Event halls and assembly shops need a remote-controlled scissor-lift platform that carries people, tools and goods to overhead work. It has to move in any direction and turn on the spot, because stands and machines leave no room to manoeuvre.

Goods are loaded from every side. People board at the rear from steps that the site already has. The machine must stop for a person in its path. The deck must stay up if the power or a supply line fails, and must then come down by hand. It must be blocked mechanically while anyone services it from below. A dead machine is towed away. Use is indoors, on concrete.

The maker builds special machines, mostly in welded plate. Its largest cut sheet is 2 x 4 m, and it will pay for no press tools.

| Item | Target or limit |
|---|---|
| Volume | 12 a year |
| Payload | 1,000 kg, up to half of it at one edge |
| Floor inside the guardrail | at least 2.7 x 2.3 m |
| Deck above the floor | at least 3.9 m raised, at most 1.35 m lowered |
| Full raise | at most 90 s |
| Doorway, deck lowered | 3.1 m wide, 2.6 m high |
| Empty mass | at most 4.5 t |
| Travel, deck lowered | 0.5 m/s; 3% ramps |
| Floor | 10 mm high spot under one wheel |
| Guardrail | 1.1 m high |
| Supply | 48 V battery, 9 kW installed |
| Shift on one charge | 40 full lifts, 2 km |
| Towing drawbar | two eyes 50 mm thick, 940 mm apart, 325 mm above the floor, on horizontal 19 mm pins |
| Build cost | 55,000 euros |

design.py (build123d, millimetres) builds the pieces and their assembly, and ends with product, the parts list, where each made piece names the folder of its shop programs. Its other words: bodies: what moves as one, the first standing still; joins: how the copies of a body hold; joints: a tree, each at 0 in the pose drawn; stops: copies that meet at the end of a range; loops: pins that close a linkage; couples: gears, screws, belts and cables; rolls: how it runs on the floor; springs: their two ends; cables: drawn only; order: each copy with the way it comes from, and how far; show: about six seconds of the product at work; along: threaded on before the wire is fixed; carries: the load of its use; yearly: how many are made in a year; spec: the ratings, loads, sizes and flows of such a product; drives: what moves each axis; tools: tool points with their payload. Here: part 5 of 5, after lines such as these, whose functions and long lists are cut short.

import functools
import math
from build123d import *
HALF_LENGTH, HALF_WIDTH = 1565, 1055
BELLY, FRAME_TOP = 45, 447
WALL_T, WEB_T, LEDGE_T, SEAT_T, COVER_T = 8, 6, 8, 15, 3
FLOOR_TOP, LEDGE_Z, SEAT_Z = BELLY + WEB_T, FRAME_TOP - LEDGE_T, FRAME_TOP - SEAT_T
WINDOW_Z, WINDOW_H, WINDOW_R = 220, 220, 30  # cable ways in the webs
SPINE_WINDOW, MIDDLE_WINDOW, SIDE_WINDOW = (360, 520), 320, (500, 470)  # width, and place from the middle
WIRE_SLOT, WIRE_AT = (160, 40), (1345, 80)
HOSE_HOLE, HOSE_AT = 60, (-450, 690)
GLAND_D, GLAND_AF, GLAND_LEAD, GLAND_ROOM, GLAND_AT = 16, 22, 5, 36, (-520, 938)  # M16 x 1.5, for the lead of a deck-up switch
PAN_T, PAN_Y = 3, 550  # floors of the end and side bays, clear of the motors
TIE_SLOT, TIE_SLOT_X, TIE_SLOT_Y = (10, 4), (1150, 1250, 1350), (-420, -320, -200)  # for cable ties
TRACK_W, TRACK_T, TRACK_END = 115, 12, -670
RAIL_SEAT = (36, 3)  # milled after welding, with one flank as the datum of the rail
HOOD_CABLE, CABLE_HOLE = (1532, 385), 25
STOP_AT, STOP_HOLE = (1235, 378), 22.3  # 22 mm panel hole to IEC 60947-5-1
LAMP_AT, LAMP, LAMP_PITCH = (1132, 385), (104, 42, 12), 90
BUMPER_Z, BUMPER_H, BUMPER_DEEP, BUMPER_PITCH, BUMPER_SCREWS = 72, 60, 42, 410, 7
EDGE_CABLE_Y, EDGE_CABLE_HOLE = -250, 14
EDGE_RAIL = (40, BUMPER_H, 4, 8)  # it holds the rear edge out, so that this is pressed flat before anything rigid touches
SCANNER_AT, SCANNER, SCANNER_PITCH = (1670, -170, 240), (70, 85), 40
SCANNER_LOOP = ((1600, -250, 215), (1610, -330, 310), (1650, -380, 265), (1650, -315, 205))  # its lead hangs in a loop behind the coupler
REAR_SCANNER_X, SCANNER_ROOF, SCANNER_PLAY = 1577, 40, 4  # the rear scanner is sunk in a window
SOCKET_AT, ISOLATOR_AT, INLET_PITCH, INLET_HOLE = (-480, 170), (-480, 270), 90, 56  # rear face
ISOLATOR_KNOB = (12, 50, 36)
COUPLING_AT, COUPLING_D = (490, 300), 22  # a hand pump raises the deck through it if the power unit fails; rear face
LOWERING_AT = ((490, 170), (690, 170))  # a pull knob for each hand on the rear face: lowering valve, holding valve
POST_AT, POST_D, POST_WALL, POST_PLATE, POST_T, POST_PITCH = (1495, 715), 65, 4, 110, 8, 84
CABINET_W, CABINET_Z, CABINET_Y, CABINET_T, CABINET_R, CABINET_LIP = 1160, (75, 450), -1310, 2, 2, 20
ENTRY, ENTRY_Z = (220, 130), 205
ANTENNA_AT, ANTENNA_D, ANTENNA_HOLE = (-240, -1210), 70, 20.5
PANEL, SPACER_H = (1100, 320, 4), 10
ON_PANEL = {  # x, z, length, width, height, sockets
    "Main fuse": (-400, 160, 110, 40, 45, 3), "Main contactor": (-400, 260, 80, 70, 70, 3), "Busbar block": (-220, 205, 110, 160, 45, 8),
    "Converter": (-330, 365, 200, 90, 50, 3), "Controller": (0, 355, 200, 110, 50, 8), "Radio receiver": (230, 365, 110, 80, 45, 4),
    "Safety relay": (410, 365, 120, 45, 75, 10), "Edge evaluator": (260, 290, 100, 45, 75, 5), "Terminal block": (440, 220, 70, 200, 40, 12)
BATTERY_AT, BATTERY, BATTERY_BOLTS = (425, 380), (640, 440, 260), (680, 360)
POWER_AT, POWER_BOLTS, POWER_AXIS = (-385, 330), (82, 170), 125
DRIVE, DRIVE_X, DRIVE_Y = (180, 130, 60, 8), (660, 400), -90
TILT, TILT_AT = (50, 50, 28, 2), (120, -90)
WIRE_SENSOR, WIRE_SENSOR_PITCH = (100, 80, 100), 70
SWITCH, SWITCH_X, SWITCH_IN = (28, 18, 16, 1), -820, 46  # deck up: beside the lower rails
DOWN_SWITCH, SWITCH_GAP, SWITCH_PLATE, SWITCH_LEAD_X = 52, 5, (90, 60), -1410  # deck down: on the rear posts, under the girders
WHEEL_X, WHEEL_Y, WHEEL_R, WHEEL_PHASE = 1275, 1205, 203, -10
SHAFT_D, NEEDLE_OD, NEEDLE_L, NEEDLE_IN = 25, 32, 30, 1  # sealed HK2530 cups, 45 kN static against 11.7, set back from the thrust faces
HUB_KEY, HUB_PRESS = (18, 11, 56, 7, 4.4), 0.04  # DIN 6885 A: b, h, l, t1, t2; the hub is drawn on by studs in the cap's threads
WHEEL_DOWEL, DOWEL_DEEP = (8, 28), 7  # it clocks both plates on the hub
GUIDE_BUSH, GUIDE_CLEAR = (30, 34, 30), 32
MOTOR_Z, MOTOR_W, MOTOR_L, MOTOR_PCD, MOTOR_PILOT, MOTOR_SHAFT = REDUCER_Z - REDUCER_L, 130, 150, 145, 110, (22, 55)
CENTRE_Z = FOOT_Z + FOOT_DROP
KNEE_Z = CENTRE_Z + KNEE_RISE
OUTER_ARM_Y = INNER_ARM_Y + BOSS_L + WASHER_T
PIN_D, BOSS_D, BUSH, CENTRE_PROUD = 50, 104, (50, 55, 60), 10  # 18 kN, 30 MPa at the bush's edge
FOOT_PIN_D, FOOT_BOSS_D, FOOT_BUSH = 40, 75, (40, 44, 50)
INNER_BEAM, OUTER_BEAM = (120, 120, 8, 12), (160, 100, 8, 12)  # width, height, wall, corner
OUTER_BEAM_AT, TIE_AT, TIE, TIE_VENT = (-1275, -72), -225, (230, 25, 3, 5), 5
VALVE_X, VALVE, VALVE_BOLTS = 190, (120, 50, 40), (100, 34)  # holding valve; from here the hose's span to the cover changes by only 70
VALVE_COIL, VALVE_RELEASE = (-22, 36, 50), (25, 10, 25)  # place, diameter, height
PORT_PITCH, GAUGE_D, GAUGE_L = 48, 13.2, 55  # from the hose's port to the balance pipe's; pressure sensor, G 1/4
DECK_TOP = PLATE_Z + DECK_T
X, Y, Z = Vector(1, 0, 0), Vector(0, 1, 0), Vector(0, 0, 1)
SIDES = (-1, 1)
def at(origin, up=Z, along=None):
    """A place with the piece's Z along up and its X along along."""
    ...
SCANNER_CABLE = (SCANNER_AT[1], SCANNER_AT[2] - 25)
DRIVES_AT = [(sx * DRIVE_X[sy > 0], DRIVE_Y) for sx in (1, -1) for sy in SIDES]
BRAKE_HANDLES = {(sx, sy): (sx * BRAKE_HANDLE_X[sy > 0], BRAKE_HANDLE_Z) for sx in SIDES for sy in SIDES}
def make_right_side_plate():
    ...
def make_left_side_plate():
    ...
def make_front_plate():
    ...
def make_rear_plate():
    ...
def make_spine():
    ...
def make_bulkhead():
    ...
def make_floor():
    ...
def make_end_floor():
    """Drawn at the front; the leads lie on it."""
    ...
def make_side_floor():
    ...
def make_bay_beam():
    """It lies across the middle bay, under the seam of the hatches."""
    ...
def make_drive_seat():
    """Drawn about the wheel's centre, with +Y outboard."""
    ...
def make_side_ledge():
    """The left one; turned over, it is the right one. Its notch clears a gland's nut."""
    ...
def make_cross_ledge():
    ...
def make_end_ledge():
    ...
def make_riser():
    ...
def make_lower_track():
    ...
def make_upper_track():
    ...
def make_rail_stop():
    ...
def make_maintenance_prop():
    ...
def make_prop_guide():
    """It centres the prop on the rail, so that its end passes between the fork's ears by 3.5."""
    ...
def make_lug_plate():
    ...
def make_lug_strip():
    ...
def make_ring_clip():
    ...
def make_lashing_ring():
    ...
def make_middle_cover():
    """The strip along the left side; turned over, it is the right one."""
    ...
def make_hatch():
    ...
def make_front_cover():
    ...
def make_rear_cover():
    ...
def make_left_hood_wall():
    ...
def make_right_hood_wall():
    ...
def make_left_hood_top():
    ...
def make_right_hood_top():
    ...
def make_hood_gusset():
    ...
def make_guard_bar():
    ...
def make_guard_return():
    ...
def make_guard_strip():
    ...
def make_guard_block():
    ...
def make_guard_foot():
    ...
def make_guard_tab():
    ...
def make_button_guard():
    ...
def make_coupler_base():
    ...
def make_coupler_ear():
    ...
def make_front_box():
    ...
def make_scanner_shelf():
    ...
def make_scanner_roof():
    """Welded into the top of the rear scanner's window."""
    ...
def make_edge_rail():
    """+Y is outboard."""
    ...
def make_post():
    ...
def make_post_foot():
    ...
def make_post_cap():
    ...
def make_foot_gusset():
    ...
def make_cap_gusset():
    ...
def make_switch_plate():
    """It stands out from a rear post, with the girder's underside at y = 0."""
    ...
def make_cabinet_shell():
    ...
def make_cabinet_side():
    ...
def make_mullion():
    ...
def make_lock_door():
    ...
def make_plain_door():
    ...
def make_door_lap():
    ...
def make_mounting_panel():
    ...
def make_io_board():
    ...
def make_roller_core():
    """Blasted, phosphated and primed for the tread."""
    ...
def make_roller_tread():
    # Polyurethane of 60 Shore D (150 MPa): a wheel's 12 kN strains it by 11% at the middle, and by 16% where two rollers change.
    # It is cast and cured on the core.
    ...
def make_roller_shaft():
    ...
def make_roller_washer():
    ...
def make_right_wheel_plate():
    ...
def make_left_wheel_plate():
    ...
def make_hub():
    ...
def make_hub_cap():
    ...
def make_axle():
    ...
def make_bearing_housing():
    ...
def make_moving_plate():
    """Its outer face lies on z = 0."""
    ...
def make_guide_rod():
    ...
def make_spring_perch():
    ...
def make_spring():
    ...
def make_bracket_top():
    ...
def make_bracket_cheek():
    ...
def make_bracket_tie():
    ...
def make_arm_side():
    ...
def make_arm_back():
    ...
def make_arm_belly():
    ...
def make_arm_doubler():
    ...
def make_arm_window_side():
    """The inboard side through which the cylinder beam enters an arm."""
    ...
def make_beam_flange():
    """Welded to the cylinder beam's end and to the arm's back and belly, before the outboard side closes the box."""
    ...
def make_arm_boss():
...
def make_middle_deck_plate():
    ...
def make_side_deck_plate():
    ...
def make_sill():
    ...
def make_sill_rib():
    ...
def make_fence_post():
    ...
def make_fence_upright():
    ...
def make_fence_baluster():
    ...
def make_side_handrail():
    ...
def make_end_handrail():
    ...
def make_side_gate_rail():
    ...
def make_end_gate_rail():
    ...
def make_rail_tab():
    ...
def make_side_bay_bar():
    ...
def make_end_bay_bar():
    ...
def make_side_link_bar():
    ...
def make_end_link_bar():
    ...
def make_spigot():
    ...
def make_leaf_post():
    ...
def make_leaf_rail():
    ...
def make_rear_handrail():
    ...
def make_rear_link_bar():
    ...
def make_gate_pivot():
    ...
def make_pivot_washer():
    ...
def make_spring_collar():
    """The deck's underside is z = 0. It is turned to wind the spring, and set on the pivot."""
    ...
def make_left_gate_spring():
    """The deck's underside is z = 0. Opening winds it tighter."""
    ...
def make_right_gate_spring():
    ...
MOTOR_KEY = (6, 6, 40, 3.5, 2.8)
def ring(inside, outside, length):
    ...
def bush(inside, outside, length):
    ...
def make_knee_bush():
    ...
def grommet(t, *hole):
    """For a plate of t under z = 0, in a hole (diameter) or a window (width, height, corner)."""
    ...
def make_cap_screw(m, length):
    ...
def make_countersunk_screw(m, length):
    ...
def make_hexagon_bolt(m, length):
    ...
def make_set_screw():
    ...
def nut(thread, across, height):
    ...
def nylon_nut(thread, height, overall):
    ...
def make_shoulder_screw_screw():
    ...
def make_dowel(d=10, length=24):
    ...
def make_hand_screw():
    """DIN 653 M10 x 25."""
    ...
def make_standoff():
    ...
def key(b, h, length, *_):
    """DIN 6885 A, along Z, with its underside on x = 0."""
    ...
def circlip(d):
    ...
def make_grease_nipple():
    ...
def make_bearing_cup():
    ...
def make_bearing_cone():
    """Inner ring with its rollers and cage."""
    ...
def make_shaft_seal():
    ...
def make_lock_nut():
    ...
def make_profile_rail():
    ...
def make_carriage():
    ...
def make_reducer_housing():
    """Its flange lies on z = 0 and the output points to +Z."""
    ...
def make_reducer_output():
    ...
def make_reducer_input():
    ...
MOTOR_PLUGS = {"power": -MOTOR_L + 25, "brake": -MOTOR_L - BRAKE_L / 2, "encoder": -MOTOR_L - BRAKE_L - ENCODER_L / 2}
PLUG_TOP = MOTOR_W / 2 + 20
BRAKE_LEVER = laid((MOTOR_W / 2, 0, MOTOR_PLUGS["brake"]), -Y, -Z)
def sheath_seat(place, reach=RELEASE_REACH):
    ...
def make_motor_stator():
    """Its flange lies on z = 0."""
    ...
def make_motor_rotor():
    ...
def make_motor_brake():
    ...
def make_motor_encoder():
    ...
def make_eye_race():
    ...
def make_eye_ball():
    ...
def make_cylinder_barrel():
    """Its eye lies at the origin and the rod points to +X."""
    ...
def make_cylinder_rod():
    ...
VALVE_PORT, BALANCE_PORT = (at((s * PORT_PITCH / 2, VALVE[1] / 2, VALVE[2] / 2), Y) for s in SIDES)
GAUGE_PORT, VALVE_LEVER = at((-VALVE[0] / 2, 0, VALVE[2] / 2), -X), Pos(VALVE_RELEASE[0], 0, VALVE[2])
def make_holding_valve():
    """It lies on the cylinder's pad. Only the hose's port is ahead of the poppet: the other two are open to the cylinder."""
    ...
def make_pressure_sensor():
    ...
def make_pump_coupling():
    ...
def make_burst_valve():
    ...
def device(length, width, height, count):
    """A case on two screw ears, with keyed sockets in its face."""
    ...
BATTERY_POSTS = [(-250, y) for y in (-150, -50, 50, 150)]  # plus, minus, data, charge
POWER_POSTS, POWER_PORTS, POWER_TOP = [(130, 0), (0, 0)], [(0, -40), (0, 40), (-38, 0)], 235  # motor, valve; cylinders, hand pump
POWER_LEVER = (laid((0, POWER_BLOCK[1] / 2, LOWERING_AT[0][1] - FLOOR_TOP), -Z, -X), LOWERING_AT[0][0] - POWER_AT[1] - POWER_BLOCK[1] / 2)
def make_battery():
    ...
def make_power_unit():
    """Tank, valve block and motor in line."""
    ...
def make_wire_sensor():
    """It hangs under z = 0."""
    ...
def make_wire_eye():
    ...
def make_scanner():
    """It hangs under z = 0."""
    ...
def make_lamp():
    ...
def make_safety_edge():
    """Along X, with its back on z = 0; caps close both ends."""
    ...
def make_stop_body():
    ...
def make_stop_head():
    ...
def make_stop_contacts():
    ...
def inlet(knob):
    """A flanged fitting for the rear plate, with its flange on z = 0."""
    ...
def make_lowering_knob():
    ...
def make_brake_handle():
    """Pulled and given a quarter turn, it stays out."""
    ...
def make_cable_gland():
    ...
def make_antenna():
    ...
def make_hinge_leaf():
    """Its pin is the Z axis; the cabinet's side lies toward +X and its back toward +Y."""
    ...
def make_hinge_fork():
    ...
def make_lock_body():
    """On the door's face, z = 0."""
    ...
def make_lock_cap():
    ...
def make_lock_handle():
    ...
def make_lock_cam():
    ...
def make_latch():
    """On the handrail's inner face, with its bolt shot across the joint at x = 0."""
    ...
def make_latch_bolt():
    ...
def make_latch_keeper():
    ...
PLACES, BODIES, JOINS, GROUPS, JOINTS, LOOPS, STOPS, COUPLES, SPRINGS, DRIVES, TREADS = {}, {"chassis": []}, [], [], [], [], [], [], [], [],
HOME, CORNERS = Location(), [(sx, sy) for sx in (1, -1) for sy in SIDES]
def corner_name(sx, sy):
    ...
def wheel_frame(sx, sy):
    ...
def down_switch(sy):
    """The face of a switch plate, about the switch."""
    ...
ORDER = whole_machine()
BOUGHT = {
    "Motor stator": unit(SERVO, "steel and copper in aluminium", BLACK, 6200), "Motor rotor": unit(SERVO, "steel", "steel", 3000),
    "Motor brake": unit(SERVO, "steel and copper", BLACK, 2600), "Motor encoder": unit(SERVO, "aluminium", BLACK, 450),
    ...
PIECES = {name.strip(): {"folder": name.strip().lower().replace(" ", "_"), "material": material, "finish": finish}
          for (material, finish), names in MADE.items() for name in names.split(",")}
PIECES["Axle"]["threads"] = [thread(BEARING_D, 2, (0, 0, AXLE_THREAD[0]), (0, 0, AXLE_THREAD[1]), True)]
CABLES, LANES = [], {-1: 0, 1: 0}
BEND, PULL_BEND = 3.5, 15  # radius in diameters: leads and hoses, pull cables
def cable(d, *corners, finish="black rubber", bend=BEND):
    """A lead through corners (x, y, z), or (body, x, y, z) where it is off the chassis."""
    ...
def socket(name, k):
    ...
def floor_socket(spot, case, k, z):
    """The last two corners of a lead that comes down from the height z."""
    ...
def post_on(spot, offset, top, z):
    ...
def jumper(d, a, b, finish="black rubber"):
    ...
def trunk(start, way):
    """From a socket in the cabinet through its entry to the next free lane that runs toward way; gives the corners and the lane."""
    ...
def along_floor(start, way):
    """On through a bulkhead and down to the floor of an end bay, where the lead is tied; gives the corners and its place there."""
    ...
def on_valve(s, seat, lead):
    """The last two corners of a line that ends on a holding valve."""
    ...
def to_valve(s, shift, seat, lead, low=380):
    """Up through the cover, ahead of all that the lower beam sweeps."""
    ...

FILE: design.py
def harness():
    red, cell_top = "red rubber", BATTERY[2] + 15
    jumper(12, ("Main fuse", 1), ("Main contactor", 0), red)
    jumper(12, ("Main contactor", 2), ("Busbar block", 7), red)
    jumper(6, ("Main fuse", 2), ("Converter", 0), red)
    jumper(6, ("Busbar block", 6), ("Converter", 1))
    jumper(7, ("Converter", 2), ("Terminal block", 11))
    for k, end in enumerate((("Controller", 5), ("Radio receiver", 2), ("Safety relay", 0), ("Radio receiver", 3))):
        jumper(6, ("Terminal block", 10 - k), end)
    jumper(6, ("Safety relay", 5), ("IO board", 0))
    jumper(5, ("Safety relay", 3), ("Controller", 2))
    jumper(6, ("Terminal block", 6), ("Safety relay", 4))
    jumper(5, ("Safety relay", 1), ("Main contactor", 1))
    jumper(5, ("Terminal block", 4), ("Edge evaluator", 2))
    jumper(6, ("Edge evaluator", 3), ("Safety relay", 2))
    jumper(6, ("Edge evaluator", 4), ("Safety relay", 7))
    jumper(5, ("Controller", 4), ("Radio receiver", 1))
    jumper(5, ("Controller", 3), ("IO board", 10))
    x, y, z = socket("Radio receiver", 0)
    cable(4, (x, y, z), (x, ANTENNA_AT[1], z), (*ANTENNA_AT, z), (*ANTENNA_AT, CABINET_Z[1] - 12))

    for k, (x, y) in enumerate(DRIVES_AT):
        corners, lane, z = trunk(("Busbar block", 1 + k), 1 if x > 0 else -1)
        down = floor_socket((x, y), DRIVE, 0, z)
        cable(12, *corners, (down[0][0], lane, z), *down)
    corners, lane, z = trunk(("Busbar block", 0), 1)
    down = post_on(BATTERY_AT, BATTERY_POSTS[1], cell_top, 400)
    cable(12, *corners, (down[0][0] + 90, lane, z), (down[0][0] + 90, -200, 400), (down[0][0] + 90, down[0][1], 400), *down)
    for d, start, post_ in ((16, ("Busbar block", 5), POWER_POSTS[0]), (7, ("IO board", 1), POWER_POSTS[1])):
        corners, lane, z = trunk(start, -1)
        down = post_on(POWER_AT, post_, POWER_TOP, 400)
        cable(d, *corners, (down[0][0], lane, z), (down[0][0], -200, 400), *down)
    back = 60 - HALF_LENGTH
    corners, lane, z = trunk(("Main fuse", 0), -1)
    low, bundle = BELLY + PAN_T + 6, TIE_SLOT_Y[0] + 20
    cable(12, *corners, (-960, lane, z), (-1100, bundle, low), (-1360, bundle, low), (-1430, ISOLATOR_AT[0] - 12, ISOLATOR_AT[1]), (back, ISOLATOR_AT[0] - 12, ISOLATOR_AT[1]), finish=red)
    for (y, z), post_, lane, colour in (((ISOLATOR_AT[0] + 12, ISOLATOR_AT[1]), 0, 100, red), (SOCKET_AT, 3, 125, "black rubber")):
        down, bundle = post_on(BATTERY_AT, BATTERY_POSTS[post_], cell_top, 376 + 6 * post_), bundle + 20
        cable(12, (back, y, z), (-1430, y, z), (-1360, bundle, low), (-1100, bundle, low), (-980, lane, 300), (-700, lane, 300), (-500, lane, down[0][2]), (-40, lane, down[0][2]),
              (-40, *down[0][1:]), *down, finish=colour)

    corners, lane, z = trunk(("Controller", 0), 1)
    chain = [(DRIVES_AT[0], DRIVE), (DRIVES_AT[1], DRIVE), (TILT_AT, TILT), (DRIVES_AT[3], DRIVE), (DRIVES_AT[2], DRIVE)]
    down = floor_socket(*chain[0], 2, z)
    cable(7, *corners, (down[0][0], lane, z), *down)
    for a, b in zip(chain, chain[1:]):
        cable(7, *floor_socket(*a, 1, 150)[::-1], *floor_socket(*b, 2 if b[1] is DRIVE else 0, 150))
    up = floor_socket(*chain[-1], 1, 370)[::-1]
    down = post_on(BATTERY_AT, BATTERY_POSTS[2], cell_top, 370)
    cable(7, *up, (up[1][0], 60, 370), (20, 60, 370), (20, *down[0][1:]), *down)
    corners, lane, z = trunk(("Safety relay", 6), 1)
    down, drives = floor_socket(*chain[0], 7, z), [link for link in chain if link[1] is DRIVE]
    cable(6, *corners, (down[0][0], lane, z), *down)
    for a, b in zip(drives, drives[1:]):
        cable(6, *floor_socket(*a, 6, 135)[::-1], *floor_socket(*b, 7, 135))

    for spot, (sx, sy) in zip(DRIVES_AT, CORNERS):
        for k, (d, offset) in enumerate(zip((12, 6, 7), MOTOR_PLUGS.values())):
            carrier, x, y = f"{corner_name(sx, sy)} carrier", sx * WHEEL_X, sy * (WHEEL_Y + MOTOR_Z + offset)
            z, lane = 270 + 18 * k, DRIVE_Y + sy * 50
            down = floor_socket(spot, DRIVE, 3 + k, z)
            cable(d, (carrier, x, y, WHEEL_R + PLUG_TOP), (carrier, x, y, 380), (sx * (1130 - 25 * k), y, 380), (sx * (1130 - 25 * k), lane, z), (down[0][0], lane, z), down[1])

    for k, sy in enumerate(SIDES):
        corners, lane, z = trunk(("IO board", 6 + k), -1)
        top, window = FRAME_TOP + TRACK_T + RAIL_SEAT[1] + SWITCH[2], -640 + 12 * k
        y, gland = sy * (OUTER_ARM_Y - SWITCH_IN), (GLAND_AT[0], sy * GLAND_AT[1])
        cable(GLAND_LEAD, *corners, (window, lane, z), (window, lane + sy * 60, 320), (window, gland[1], 320), (*gland, 320), (*gland, top + 16), (SWITCH_X, y, top + 16), (SWITCH_X, y, top - 2))
        corners, y = along_floor(("IO board", 8 + k), -1)
        face, out = ((down_switch(sy) * Pos(0, 0, SWITCH[2] + up)).position for up in (-2, 16))
        hole, leg = (SWITCH_LEAD_X, sy * (POST_AT[1] - CABLE_HOLE)), (POST_D / 2 + 3 - POST_AT[0], sy * (POST_AT[1] - 6))
        cable(4, *corners, (hole[0], y, 400), (*hole, 400), (*hole, 500), (*leg, 640), (*leg, 950), tuple(out), tuple(face))
    for k, (sx, sy) in enumerate(CORNERS):
        for d, start, x, end in ((6, ("Terminal block", k), HOOD_CABLE[0] - 5, None), (5, ("IO board", 2 + k), HOOD_CABLE[0] + 3, LAMP_AT[0])):
            corners, y = along_floor(start, sx)
            last = [(sx * x, sy * end, HOOD_CABLE[1]), (sx * HALF_LENGTH, sy * end, HOOD_CABLE[1])] if end else [(sx * x, sy * (STOP_AT[0] - 10), HOOD_CABLE[1])]
            cable(d, *corners[:-1], (sx * x, *corners[-1][1:]), (sx * x, y, HOOD_CABLE[1]), *last)
    for k, sx in enumerate(SIDES):
        corners, _ = along_floor(("Edge evaluator", k), sx)
        cable(5, *corners, (sx * 1480, EDGE_CABLE_Y, BUMPER_Z), (sx * (HALF_LENGTH + EDGE_RAIL[0] * (sx < 0)), EDGE_CABLE_Y, BUMPER_Z))
    corners, _ = along_floor(("Safety relay", 8), 1)
    y, z = SCANNER_CABLE
    cable(6, *corners, (1470, y, z), (1600, y, z), *SCANNER_LOOP, (SCANNER_AT[0], y - SCANNER[0] / 2, z + 10))
    corners, _ = along_floor(("Safety relay", 9), -1)
    cable(6, *corners, (-1470, -y, z), (SCANNER[0] / 2 - REAR_SCANNER_X, -y, z))
    corners, lane, z = trunk(("Controller", 1), 1)
    cable(6, *corners, (1000, lane, z), (1150, WIRE_AT[1], 410), (WIRE_AT[0] - WIRE_SENSOR[0] / 2, WIRE_AT[1], 410))

    for (sx, sy), (x, z) in BRAKE_HANDLES.items():  # pull cables of the brakes; those of the right wheels cross on the floor
        seat, lane = wheel_frame(sx, sy) * Pos(0, 0, MOTOR_Z) * sheath_seat(BRAKE_LEVER), 660 - 15 * sy
        across = [(sx * 1000, 480, WHEEL_R)] if sy > 0 else [(sx * 1050, y, BELLY + PAN_T + 3) for y in (350, -100)]
        cable(5, (x, HALF_WIDTH - 12, z), (x, lane, z), (sx * 940, lane, z), *across, *[(f"{corner_name(sx, sy)} carrier", *(seat * Pos(0, 0, out)).position) for out in (115, 0)], bend=PULL_BEND)
    cable(5, (12 - HALF_LENGTH, *LOWERING_AT[0]), tuple((Pos(*POWER_AT, FLOOR_TOP) * sheath_seat(*POWER_LEVER)).position))  # pull cable of the lowering valve
    down = post_on(POWER_AT, POWER_PORTS[2], POWER_TOP, 350)
    cable(13, (30 - HALF_LENGTH, *COUPLING_AT), (-830, *COUPLING_AT), (-700, COUPLING_AT[0], 350), (-520, down[0][1], 350), *down)

    wire_x = WIRE_EYE[1] - OUTER_BEAM_AT[0]
    cable(2, (wire_x, WIRE_AT[1], FRAME_TOP + 2), ("upper outer arms", wire_x, WIRE_AT[1], 2 * KNEE_Z - CENTRE_Z - OUTER_BEAM_AT[1] - OUTER_BEAM[1] / 2 - 22), finish="steel")
    coil = at((VALVE_COIL[0], VALVE_COIL[1] / 2, VALVE[2] + VALVE_COIL[2] - 10), Y)
    gauge = at(GAUGE_PORT.position + (10 - GAUGE_L, 10, 0), Y)
    for k, s in enumerate(SIDES):
        cable(17, *post_on(POWER_AT, POWER_PORTS[k], POWER_TOP, 380)[::-1], *to_valve(s, (0, 0), VALVE_PORT * Pos(0, 0, 40), 100))
        for start, shift, seat, lead in ((("IO board", 11), (16, 0), coil, 140), (("Controller", 6 + k), (10, -15), gauge, 190)):
            corners, lane, z = trunk(start, -1)
            x = HOSE_AT[0] + shift[0]
            cable(5, *corners, (x, lane, z), (x, lane + 60, 380), *to_valve(s, shift, seat, lead))
    right, left = (on_valve(s, BALANCE_PORT * Pos(0, 0, 40), 250) for s in SIDES)
    cable(10, *right[::-1], *left, finish="steel")  # balance pipe 10 x 1.5, set to suit; it also keeps the barrels from rolling on their eyes
    y, z = LOWERING_AT[1]  # pull cable of the left holding valve, led round the wheel's motor
    cable(5, (12 - HALF_LENGTH, y, z), (-1470, y, z), (-1440, 520, z), (-800, 520, z), (-620, y, z), *to_valve(1, (-16, 0), sheath_seat(VALVE_LEVER), 150, z), bend=PULL_BEND)


harness()


def copies(name, piece):
    return [place * piece for place in PLACES[name]]


if __name__ == "__main__":
    assembly = Compound(children=[
        *copies("Floor", make_floor()),  # Floor
        *copies("Spine", make_spine()),  # Spine
        *copies("Bulkhead", make_bulkhead()),  # Bulkhead
        *copies("Right side plate", make_right_side_plate()),  # Right side plate
        *copies("Left side plate", make_left_side_plate()),  # Left side plate
        *copies("Rear plate", make_rear_plate()),  # Rear plate
        *copies("Front plate", make_front_plate()),  # Front plate
        *copies("End floor", make_end_floor()),  # End floor
        *copies("Side floor", make_side_floor()),  # Side floor
        *copies("Bay beam", make_bay_beam()),  # Bay beam
        *copies("Side ledge", make_side_ledge()),  # Side ledge
        *copies("Drive seat", make_drive_seat()),  # Drive seat
        *copies("Cross ledge", make_cross_ledge()),  # Cross ledge
        *copies("End ledge", make_end_ledge()),  # End ledge
        *copies("Riser", make_riser()),  # Riser
        *copies("Lower track", make_lower_track()),  # Lower track
        *copies("Rail stop", make_rail_stop()),  # Rail stop
        *copies("Lug plate", make_lug_plate()),  # Lug plate
        *copies("Lug strip", make_lug_strip()),  # Lug strip
        *copies("Bearing housing", make_bearing_housing()),  # Bearing housing
        *copies("Axle", make_axle()),  # Axle
        *copies("Moving plate", make_moving_plate()),  # Moving plate
        *copies("Bracket top", make_bracket_top()),  # Bracket top
        *copies("Bracket cheek", make_bracket_cheek()),  # Bracket cheek
        *copies("Guide rod", make_guide_rod()),  # Guide rod
        *copies("Spring", make_spring()),  # Spring
        *copies("Spring perch", make_spring_perch()),  # Spring perch
        *copies("Bracket tie", make_bracket_tie()),  # Bracket tie
        *copies("Right hood wall", make_right_hood_wall()),  # Right hood wall
        *copies("Right hood top", make_right_hood_top()),  # Right hood top
        *copies("Hood gusset", make_hood_gusset()),  # Hood gusset
        *copies("Guard tab", make_guard_tab()),  # Guard tab
        *copies("Button guard", make_button_guard()),  # Button guard
        *copies("Hub", make_hub()),  # Hub
        *copies("Right wheel plate", make_right_wheel_plate()),  # Right wheel plate
        *copies("Roller core", make_roller_core()),  # Roller core
        *copies("Roller tread", make_roller_tread()),  # Roller tread
        *copies("Roller shaft", make_roller_shaft()),  # Roller shaft
        *copies("Hub cap", make_hub_cap()),  # Hub cap
        *copies("Guard foot", make_guard_foot()),  # Guard foot
        *copies("Guard return", make_guard_return()),  # Guard return
        *copies("Guard bar", make_guard_bar()),  # Guard bar
        *copies("Guard strip", make_guard_strip()),  # Guard strip
        *copies("Guard block", make_guard_block()),  # Guard block
        *copies("Left hood wall", make_left_hood_wall()),  # Left hood wall
        *copies("Left hood top", make_left_hood_top()),  # Left hood top
        *copies("Left wheel plate", make_left_wheel_plate()),  # Left wheel plate
        *copies("Cabinet shell", make_cabinet_shell()),  # Cabinet shell
        *copies("Cabinet side", make_cabinet_side()),  # Cabinet side
        *copies("Mounting panel", make_mounting_panel()),  # Mounting panel
        *copies("IO board", make_io_board()),  # IO board
        *copies("Mullion", make_mullion()),  # Mullion
        *copies("Plain door", make_plain_door()),  # Plain door
        *copies("Door lap", make_door_lap()),  # Door lap
        *copies("Lock door", make_lock_door()),  # Lock door
        *copies("Coupler base", make_coupler_base()),  # Coupler base
        *copies("Coupler ear", make_coupler_ear()),  # Coupler ear
        *copies("Scanner shelf", make_scanner_shelf()),  # Scanner shelf
        *copies("Front box", make_front_box()),  # Front box
        *copies("Front cover", make_front_cover()),  # Front cover
        *copies("Middle cover", make_middle_cover()),  # Middle cover
        *copies("Hatch", make_hatch()),  # Hatch
        *copies("Rear cover", make_rear_cover()),  # Rear cover
        *copies("Maintenance prop", make_maintenance_prop()),  # Maintenance prop
        *copies("Prop guide", make_prop_guide()),  # Prop guide
        *copies("Slider base", make_slider_base()),  # Slider base
        *copies("Fork ear", make_fork_ear()),  # Fork ear
        *copies("Fixed base", make_fixed_base()),  # Fixed base
        *copies("Arm side", make_arm_side()),  # Arm side
        *copies("Arm window side", make_arm_window_side()),  # Arm window side
        *copies("Arm back", make_arm_back()),  # Arm back
        *copies("Arm belly", make_arm_belly()),  # Arm belly
        *copies("Arm doubler", make_arm_doubler()),  # Arm doubler
        *copies("Arm boss", make_arm_boss()),  # Arm boss
        *copies("Centre boss", make_centre_boss()),  # Centre boss
        *copies("Knee boss", make_knee_boss()),  # Knee boss
        *copies("Keeper boss", make_keeper_boss()),  # Keeper boss
        *copies("Foot boss", make_foot_boss()),  # Foot boss
        *copies("Outer beam", make_outer_beam()),  # Outer beam
        *copies("Thrust beam", make_thrust_beam()),  # Thrust beam
        *copies("Cylinder lug", make_cylinder_lug()),  # Cylinder lug
        *copies("Arm tie", make_arm_tie()),  # Arm tie
        *copies("Inner beam", make_inner_beam()),  # Inner beam
        *copies("Cylinder beam", make_cylinder_beam()),  # Cylinder beam
        *copies("Beam flange", make_beam_flange()),  # Beam flange
        *copies("Thrust washer", make_thrust_washer()),  # Thrust washer
        *copies("Knee washer", make_knee_washer()),  # Knee washer
        *copies("Centre pin", make_centre_pin()),  # Centre pin
        *copies("Fork pin", make_fork_pin()),  # Fork pin
        *copies("Eye pin", make_eye_pin()),  # Eye pin
        *copies("Rod lug", make_rod_lug()),  # Rod lug
        *copies("Knee pin", make_knee_pin()),  # Knee pin
        *copies("Post foot", make_post_foot()),  # Post foot
        *copies("Post", make_post()),  # Post
        *copies("Post cap", make_post_cap()),  # Post cap
        *copies("Foot gusset", make_foot_gusset()),  # Foot gusset
        *copies("Cap gusset", make_cap_gusset()),  # Cap gusset
        *copies("Switch plate", make_switch_plate()),  # Switch plate
        *copies("Middle deck plate", make_middle_deck_plate()),  # Middle deck plate
        *copies("Side deck plate", make_side_deck_plate()),  # Side deck plate
        *copies("Deck side", make_deck_side()),  # Deck side
        *copies("Deck end", make_deck_end()),  # Deck end
        *copies("Rail socket", make_rail_socket()),  # Rail socket
        *copies("Girder", make_girder()),  # Girder
        *copies("Joist", make_joist()),  # Joist
        *copies("Sill", make_sill()),  # Sill
        *copies("Sill rib", make_sill_rib()),  # Sill rib
        *copies("Outrigger", make_outrigger()),  # Outrigger
        *copies("Upper track", make_upper_track()),  # Upper track
        *copies("Side handrail", make_side_handrail()),  # Side handrail
        *copies("Fence post", make_fence_post()),  # Fence post
        *copies("Fence upright", make_fence_upright()),  # Fence upright
        *copies("Side bay bar", make_side_bay_bar()),  # Side bay bar
        *copies("Fence baluster", make_fence_baluster()),  # Fence baluster
        *copies("Spigot", make_spigot()),  # Spigot
        *copies("Side link bar", make_side_link_bar()),  # Side link bar
        *copies("End handrail", make_end_handrail()),  # End handrail
        *copies("End bay bar", make_end_bay_bar()),  # End bay bar
        *copies("End link bar", make_end_link_bar()),  # End link bar
        *copies("Side gate rail", make_side_gate_rail()),  # Side gate rail
        *copies("End gate rail", make_end_gate_rail()),  # End gate rail
        *copies("Rail tab", make_rail_tab()),  # Rail tab
        *copies("Edge rail", make_edge_rail()),  # Edge rail
        *copies("Scanner roof", make_scanner_roof()),  # Scanner roof
        *copies("Fork washer", make_fork_washer()),  # Fork washer
        *copies("Eye spacer", make_eye_spacer()),  # Eye spacer
        *copies("Tie cap", make_tie_cap()),  # Tie cap
        *copies("Rear deck end", make_rear_deck_end()),  # Rear deck end
        *copies("Gate stop", make_gate_stop()),  # Gate stop
        *copies("Leaf post", make_leaf_post()),  # Leaf post
        *copies("Leaf rail", make_leaf_rail()),  # Leaf rail
        *copies("Rear handrail", make_rear_handrail()),  # Rear handrail
        *copies("Rear link bar", make_rear_link_bar()),  # Rear link bar
        *copies("Gate pivot", make_gate_pivot()),  # Gate pivot
        *copies("Pivot washer", make_pivot_washer()),  # Pivot washer
        *copies("Spring collar", make_spring_collar()),  # Spring collar
        *copies("Left gate spring", make_left_gate_spring()),  # Left gate spring
        *copies("Right gate spring", make_right_gate_spring()),  # Right gate spring
        *copies("Ring clip", make_ring_clip()),  # Ring clip
        *copies("Lashing ring", make_lashing_ring()),  # Lashing ring
        *copies("Web grommet", grommet(WEB_T, CABLE_HOLE)),  # Web grommet
        *copies("Wall grommet", grommet(WALL_T, CABLE_HOLE)),  # Wall grommet
        *copies("Spine grommet", grommet(WEB_T, SPINE_WINDOW[0], WINDOW_H, WINDOW_R)),  # Spine grommet
        *copies("Middle grommet", grommet(WEB_T, MIDDLE_WINDOW, WINDOW_H, WINDOW_R)),  # Middle grommet
        *copies("Side grommet", grommet(WEB_T, SIDE_WINDOW[0], WINDOW_H, WINDOW_R)),  # Side grommet
        *copies("Bearing cup", make_bearing_cup()),  # Bearing cup
        *copies("Bearing cone", make_bearing_cone()),  # Bearing cone
        *copies("Shaft seal", make_shaft_seal()),  # Shaft seal
        *copies("Lock nut", make_lock_nut()),  # Lock nut
        *copies("Hub key", key(*HUB_KEY)),  # Hub key
        *copies("Reducer housing", make_reducer_housing()),  # Reducer housing
        *copies("Reducer output", make_reducer_output()),  # Reducer output
        *copies("Reducer input", make_reducer_input()),  # Reducer input
        *copies("Motor stator", make_motor_stator()),  # Motor stator
        *copies("Motor rotor", make_motor_rotor()),  # Motor rotor
        *copies("Motor brake", make_motor_brake()),  # Motor brake
        *copies("Motor encoder", make_motor_encoder()),  # Motor encoder
        *copies("Motor key", key(*MOTOR_KEY)),  # Motor key
        *copies("Cap screw M8x25", make_cap_screw(8, 25)),  # Cap screw M8x25
        *copies("Guide bush", bush(*GUIDE_BUSH)),  # Guide bush
        *copies("Countersunk screw M10x60", make_countersunk_screw(10, 60)),  # Countersunk screw M10x60
        *copies("Cap screw M10x30", make_cap_screw(10, 30)),  # Cap screw M10x30
        *copies("Dowel", make_dowel()),  # Dowel
        *copies("Wheel dowel", make_dowel(*WHEEL_DOWEL)),  # Wheel dowel
        *copies("Countersunk screw M10x30", make_countersunk_screw(10, 30)),  # Countersunk screw M10x30
        *copies("Cap screw M8x30", make_cap_screw(8, 30)),  # Cap screw M8x30
        *copies("Countersunk screw M12x30", make_countersunk_screw(12, 30)),  # Countersunk screw M12x30
        *copies("Stop button body", make_stop_body()),  # Stop button body
        *copies("Stop button head", make_stop_head()),  # Stop button head
        *copies("Stop button nut", ring(22, 29, 6)),  # Stop button nut
        *copies("Stop button contacts", make_stop_contacts()),  # Stop button contacts
        *copies("Lamp", make_lamp()),  # Lamp
        *copies("Cap screw M3x10", make_cap_screw(3, 10)),  # Cap screw M3x10
        *copies("Hexagon bolt M8x12", make_hexagon_bolt(8, 12)),  # Hexagon bolt M8x12
        *copies("Cap screw M10x25", make_cap_screw(10, 25)),  # Cap screw M10x25
        *copies("Needle bearing", ring(SHAFT_D, NEEDLE_OD, NEEDLE_L)),  # Needle bearing
        *copies("Roller washer", make_roller_washer()),  # Roller washer
        *copies("Shoulder screw", make_shoulder_screw_screw()),  # Shoulder screw
        *copies("Hexagon bolt M8x16", make_hexagon_bolt(8, 16)),  # Hexagon bolt M8x16
        *copies("Hexagon bolt M6x20", make_hexagon_bolt(6, 20)),  # Hexagon bolt M6x20
        *copies("Battery", make_battery()),  # Battery
        *copies("Cap screw M6x12", make_cap_screw(6, 12)),  # Cap screw M6x12
        *copies("Power unit", make_power_unit()),  # Power unit
        *copies("Servo drive", device(*DRIVE)),  # Servo drive
        *copies("Cap screw M4x8", make_cap_screw(4, 8)),  # Cap screw M4x8
        *copies("Tilt sensor", device(*TILT)),  # Tilt sensor
        *copies("Antenna", make_antenna()),  # Antenna
        *copies("Antenna nut", nut(20, 26, 5)),  # Antenna nut
        *copies("Entry grommet", grommet(WALL_T + CABINET_T, *ENTRY, WINDOW_R)),  # Entry grommet
        *copies("Spacer", ring(8.4, 20, SPACER_H)),  # Spacer
        *copies("Panel grommet", grommet(PANEL[2], *ENTRY, WINDOW_R)),  # Panel grommet
        *copies("Main fuse", device(*ON_PANEL["Main fuse"][2:])),  # Main fuse
        *copies("Main contactor", device(*ON_PANEL["Main contactor"][2:])),  # Main contactor
        *copies("Busbar block", device(*ON_PANEL["Busbar block"][2:])),  # Busbar block
        *copies("Converter", device(*ON_PANEL["Converter"][2:])),  # Converter
        *copies("Controller", device(*ON_PANEL["Controller"][2:])),  # Controller
        *copies("Radio receiver", device(*ON_PANEL["Radio receiver"][2:])),  # Radio receiver
        *copies("Safety relay", device(*ON_PANEL["Safety relay"][2:])),  # Safety relay
        *copies("Edge evaluator", device(*ON_PANEL["Edge evaluator"][2:])),  # Edge evaluator
        *copies("Terminal block", device(*ON_PANEL["Terminal block"][2:])),  # Terminal block
        *copies("Standoff", make_standoff()),  # Standoff
        *copies("Cap screw M3x6", make_cap_screw(3, 6)),  # Cap screw M3x6
        *copies("Cap screw M4x6", make_cap_screw(4, 6)),  # Cap screw M4x6
        *copies("Hinge fork", make_hinge_fork()),  # Hinge fork
        *copies("Hinge leaf", make_hinge_leaf()),  # Hinge leaf
        *copies("Lock body", make_lock_body()),  # Lock body
        *copies("Lock handle", make_lock_handle()),  # Lock handle
        *copies("Lock cap", make_lock_cap()),  # Lock cap
        *copies("Lock cam", make_lock_cam()),  # Lock cam
        *copies("Safety edge", make_safety_edge()),  # Safety edge
        *copies("Cap screw M6x20", make_cap_screw(6, 20)),  # Cap screw M6x20
        *copies("Nut M6", nylon_nut(6, 5.2, 7)),  # Nut M6
        *copies("Lowering knob", make_lowering_knob()),  # Lowering knob
        *copies("Hexagon bolt M12x40", make_hexagon_bolt(12, 40)),  # Hexagon bolt M12x40
        *copies("Nut M12", nylon_nut(12, 10.8, 14.4)),  # Nut M12
        *copies("Scanner", make_scanner()),  # Scanner
        *copies("Cap screw M4x10", make_cap_screw(4, 10)),  # Cap screw M4x10
        *copies("Hexagon bolt M6x12", make_hexagon_bolt(6, 12)),  # Hexagon bolt M6x12
        *copies("Charge socket", inlet(None)),  # Charge socket
        *copies("Isolator", inlet(ISOLATOR_KNOB)),  # Isolator
        *copies("Brake handle", make_brake_handle()),  # Brake handle
        *copies("Cable gland", make_cable_gland()),  # Cable gland
        *copies("Gland nut", nut(GLAND_D, GLAND_AF, 6)),  # Gland nut
        *copies("Pressure sensor", make_pressure_sensor()),  # Pressure sensor
        *copies("Eye race", make_eye_race()),  # Eye race
        *copies("Eye ball", make_eye_ball()),  # Eye ball
        *copies("Pump coupling", make_pump_coupling()),  # Pump coupling
        *copies("Coupling nut", nut(COUPLING_D, 30, 8)),  # Coupling nut
        *copies("Wire sensor", make_wire_sensor()),  # Wire sensor
        *copies("Hose grommet", grommet(COVER_T, HOSE_HOLE)),  # Hose grommet
        *copies("Cover grommet", grommet(COVER_T, CABLE_HOLE)),  # Cover grommet
        *copies("Hexagon bolt M6x16", make_hexagon_bolt(6, 16)),  # Hexagon bolt M6x16
        *copies("Limit switch", device(*SWITCH)),  # Limit switch
        *copies("Profile rail", make_profile_rail()),  # Profile rail
        *copies("Carriage", make_carriage()),  # Carriage
        *copies("Countersunk screw M8x20", make_countersunk_screw(8, 20)),  # Countersunk screw M8x20
        *copies("Arm bush", bush(*BUSH)),  # Arm bush
        *copies("Knee bush", make_knee_bush()),  # Knee bush
        *copies("Foot bush", bush(*FOOT_BUSH)),  # Foot bush
        *copies("Grease nipple", make_grease_nipple()),  # Grease nipple
        *copies("Circlip 50", circlip(50)),  # Circlip 50

        *copies("Circlip 60", circlip(60)),  # Circlip 60
        *copies("Circlip 40", circlip(40)),  # Circlip 40
        *copies("Set screw", make_set_screw()),  # Set screw
        *copies("Cylinder barrel", make_cylinder_barrel()),  # Cylinder barrel
        *copies("Cylinder rod", make_cylinder_rod()),  # Cylinder rod
        *copies("Holding valve", make_holding_valve()),  # Holding valve
        *copies("Cap screw M6x50", make_cap_screw(6, 50)),  # Cap screw M6x50
        *copies("Burst valve", make_burst_valve()),  # Burst valve
        *copies("Wire eye", make_wire_eye()),  # Wire eye
        *copies("Rail latch", make_latch()),  # Rail latch
        *copies("Latch bolt", make_latch_bolt()),  # Latch bolt
        *copies("Hand screw", make_hand_screw()),  # Hand screw
        *copies("Latch keeper", make_latch_keeper()),  # Latch keeper
    ])

product = {
    "name": "Mecanum scissor-lift platform AGV",
    "yearly": 12,
    "pieces": {**PIECES, **BOUGHT},
    "bodies": BODIES,
    "joins": JOINS,  # welds are MIG fillets, dressed flush under covers and tracks; screws in tapped holes get medium thread locker
    "joints": JOINTS,  # the sliders' range is their rails', of which the cylinders use 610; the barrels swing 11 degrees
    "stops": STOPS,
    "loops": LOOPS,
    "couples": COUPLES,
    "springs": SPRINGS,
    "drives": DRIVES,
    "tools": [{"on": "Middle deck plate-1", "at": [0, 0, DECK_TOP], "payload_kg": 1000}],
    "carries": [{"on": ["Middle deck plate-1"], "newtons": 10000}],
    "rolls": {"along": [1, 0, 0], "wheels": TREADS},  # the wheels also move it sideways and turn it on the spot
    # 48 V rail: battery (51.2 V, own 160 A fuse) - isolator - main fuse (160 A) - contactor - busbar block, on 35 mm2 cores.
    #   Four servo drives (36 A, 90 A peak each; 2 x 10 mm2) and the power unit (78 A; 2 x 16 mm2) hang on the busbar block's
    #   fused branches. The controller doesn't drive and lift at once. The charging socket goes to the battery's own inlet (80 A fuse).
    #   Each drive has three leads to its motor: power (3 x 6 mm2), brake (24 V, 0.8 A) and encoder.
    # 24 V rail: a 20 A branch of the main fuse feeds the converter (20 A), and this the terminal block. Its outlets are fused:
    #   controller (with its sensors) and safety relay (with the scanners) 5 A; radio receiver, edge evaluator and stop loop 2 A.
    #   The IO board gets its 24 V (5 A fuse) through the safety relay.
    # CAN: controller - front drives - tilt sensor - rear drives - battery; controller - radio, IO board, draw-wire sensor.
    #   The lead to the drives also carries their 24 V. Each cylinder's pressure sensor has an input of the controller.
    # IO board outputs: pump contactor (0.5 A) and lowering valve (0.9 A) on one lead, two holding valves (0.6 A each), four lamps
    #   (0.13 A each), buzzer. Each coil lies between a common high-side switch and its own low-side one, and both are read back.
    #   Its inputs: two deck-down switches, which let go when the girders are 5 off the posts, and two deck-up switches at the carriages.
    # Stop circuit, two channels: four stop buttons and the radio's stop relay, in series at the terminal block, go to the safety relay.
    #   Each 8.2 kOhm edge has its own channel of the evaluator, which opens on a press or a broken wire, and its own input; so has each scanner.
    #   The relay drops the main contactor, the drives' safe torque off (a lead of its own) and the IO board's supply,
    #   so drives and pump stop, the spring brakes close and all three valves shut. It is reset from the radio remote.
    #   After a hit, the remote's reset mutes only the end that was hit, for 5 seconds of creep away from it; the other end stays live.
    # Towing needs no power: four locking handles on the left side each lift one brake by its own cable. A drive whose brake is lifted gives no torque.
    # Travel: 0.5 m/s along X. A scanner's warning field slows the machine to 0.1 m/s, which stops within the edge's 30 mm, and its stop field
    #   halts it 300 ahead of the front box or the rear edge. Sideways and turning 0.3 m/s, and 0.1 m/s with the deck off its posts.
    # Oil: one hose from the power unit to the holding valve of each cylinder. Behind the poppets a balance pipe, with a burst valve at each end,
    #   joins the cylinders, so they share the load (146 bar at most) and either holding valve lowers both. Each is relieved at 200 bar.
    #   The deck sinks only while a holding valve and the lowering valve are open together.
    #   The controller weighs the deck from the cylinders' pressures and the height (24 bar a tonne at the top, 63 at the bottom). Over 1100 kg, or with
    #   15 bar between the two, it sounds the buzzer and bars lift, lowering and travel.
    #   Without power two rear knobs, one for each hand, each pull one valve's lever by its own cable; a hand pump at the rear coupling lifts.
    "cables": CABLES,
    "order": ORDER,
    "show": [{"move": {"roll": 1200}, "seconds": 2}, {"move": {"right cylinder": 950}, "seconds": 3}, {"move": {"right cylinder": 0}, "seconds": 2}],
    "spec": {"grams": 3400000,
             "volts": 48, "watts": 9000},
}
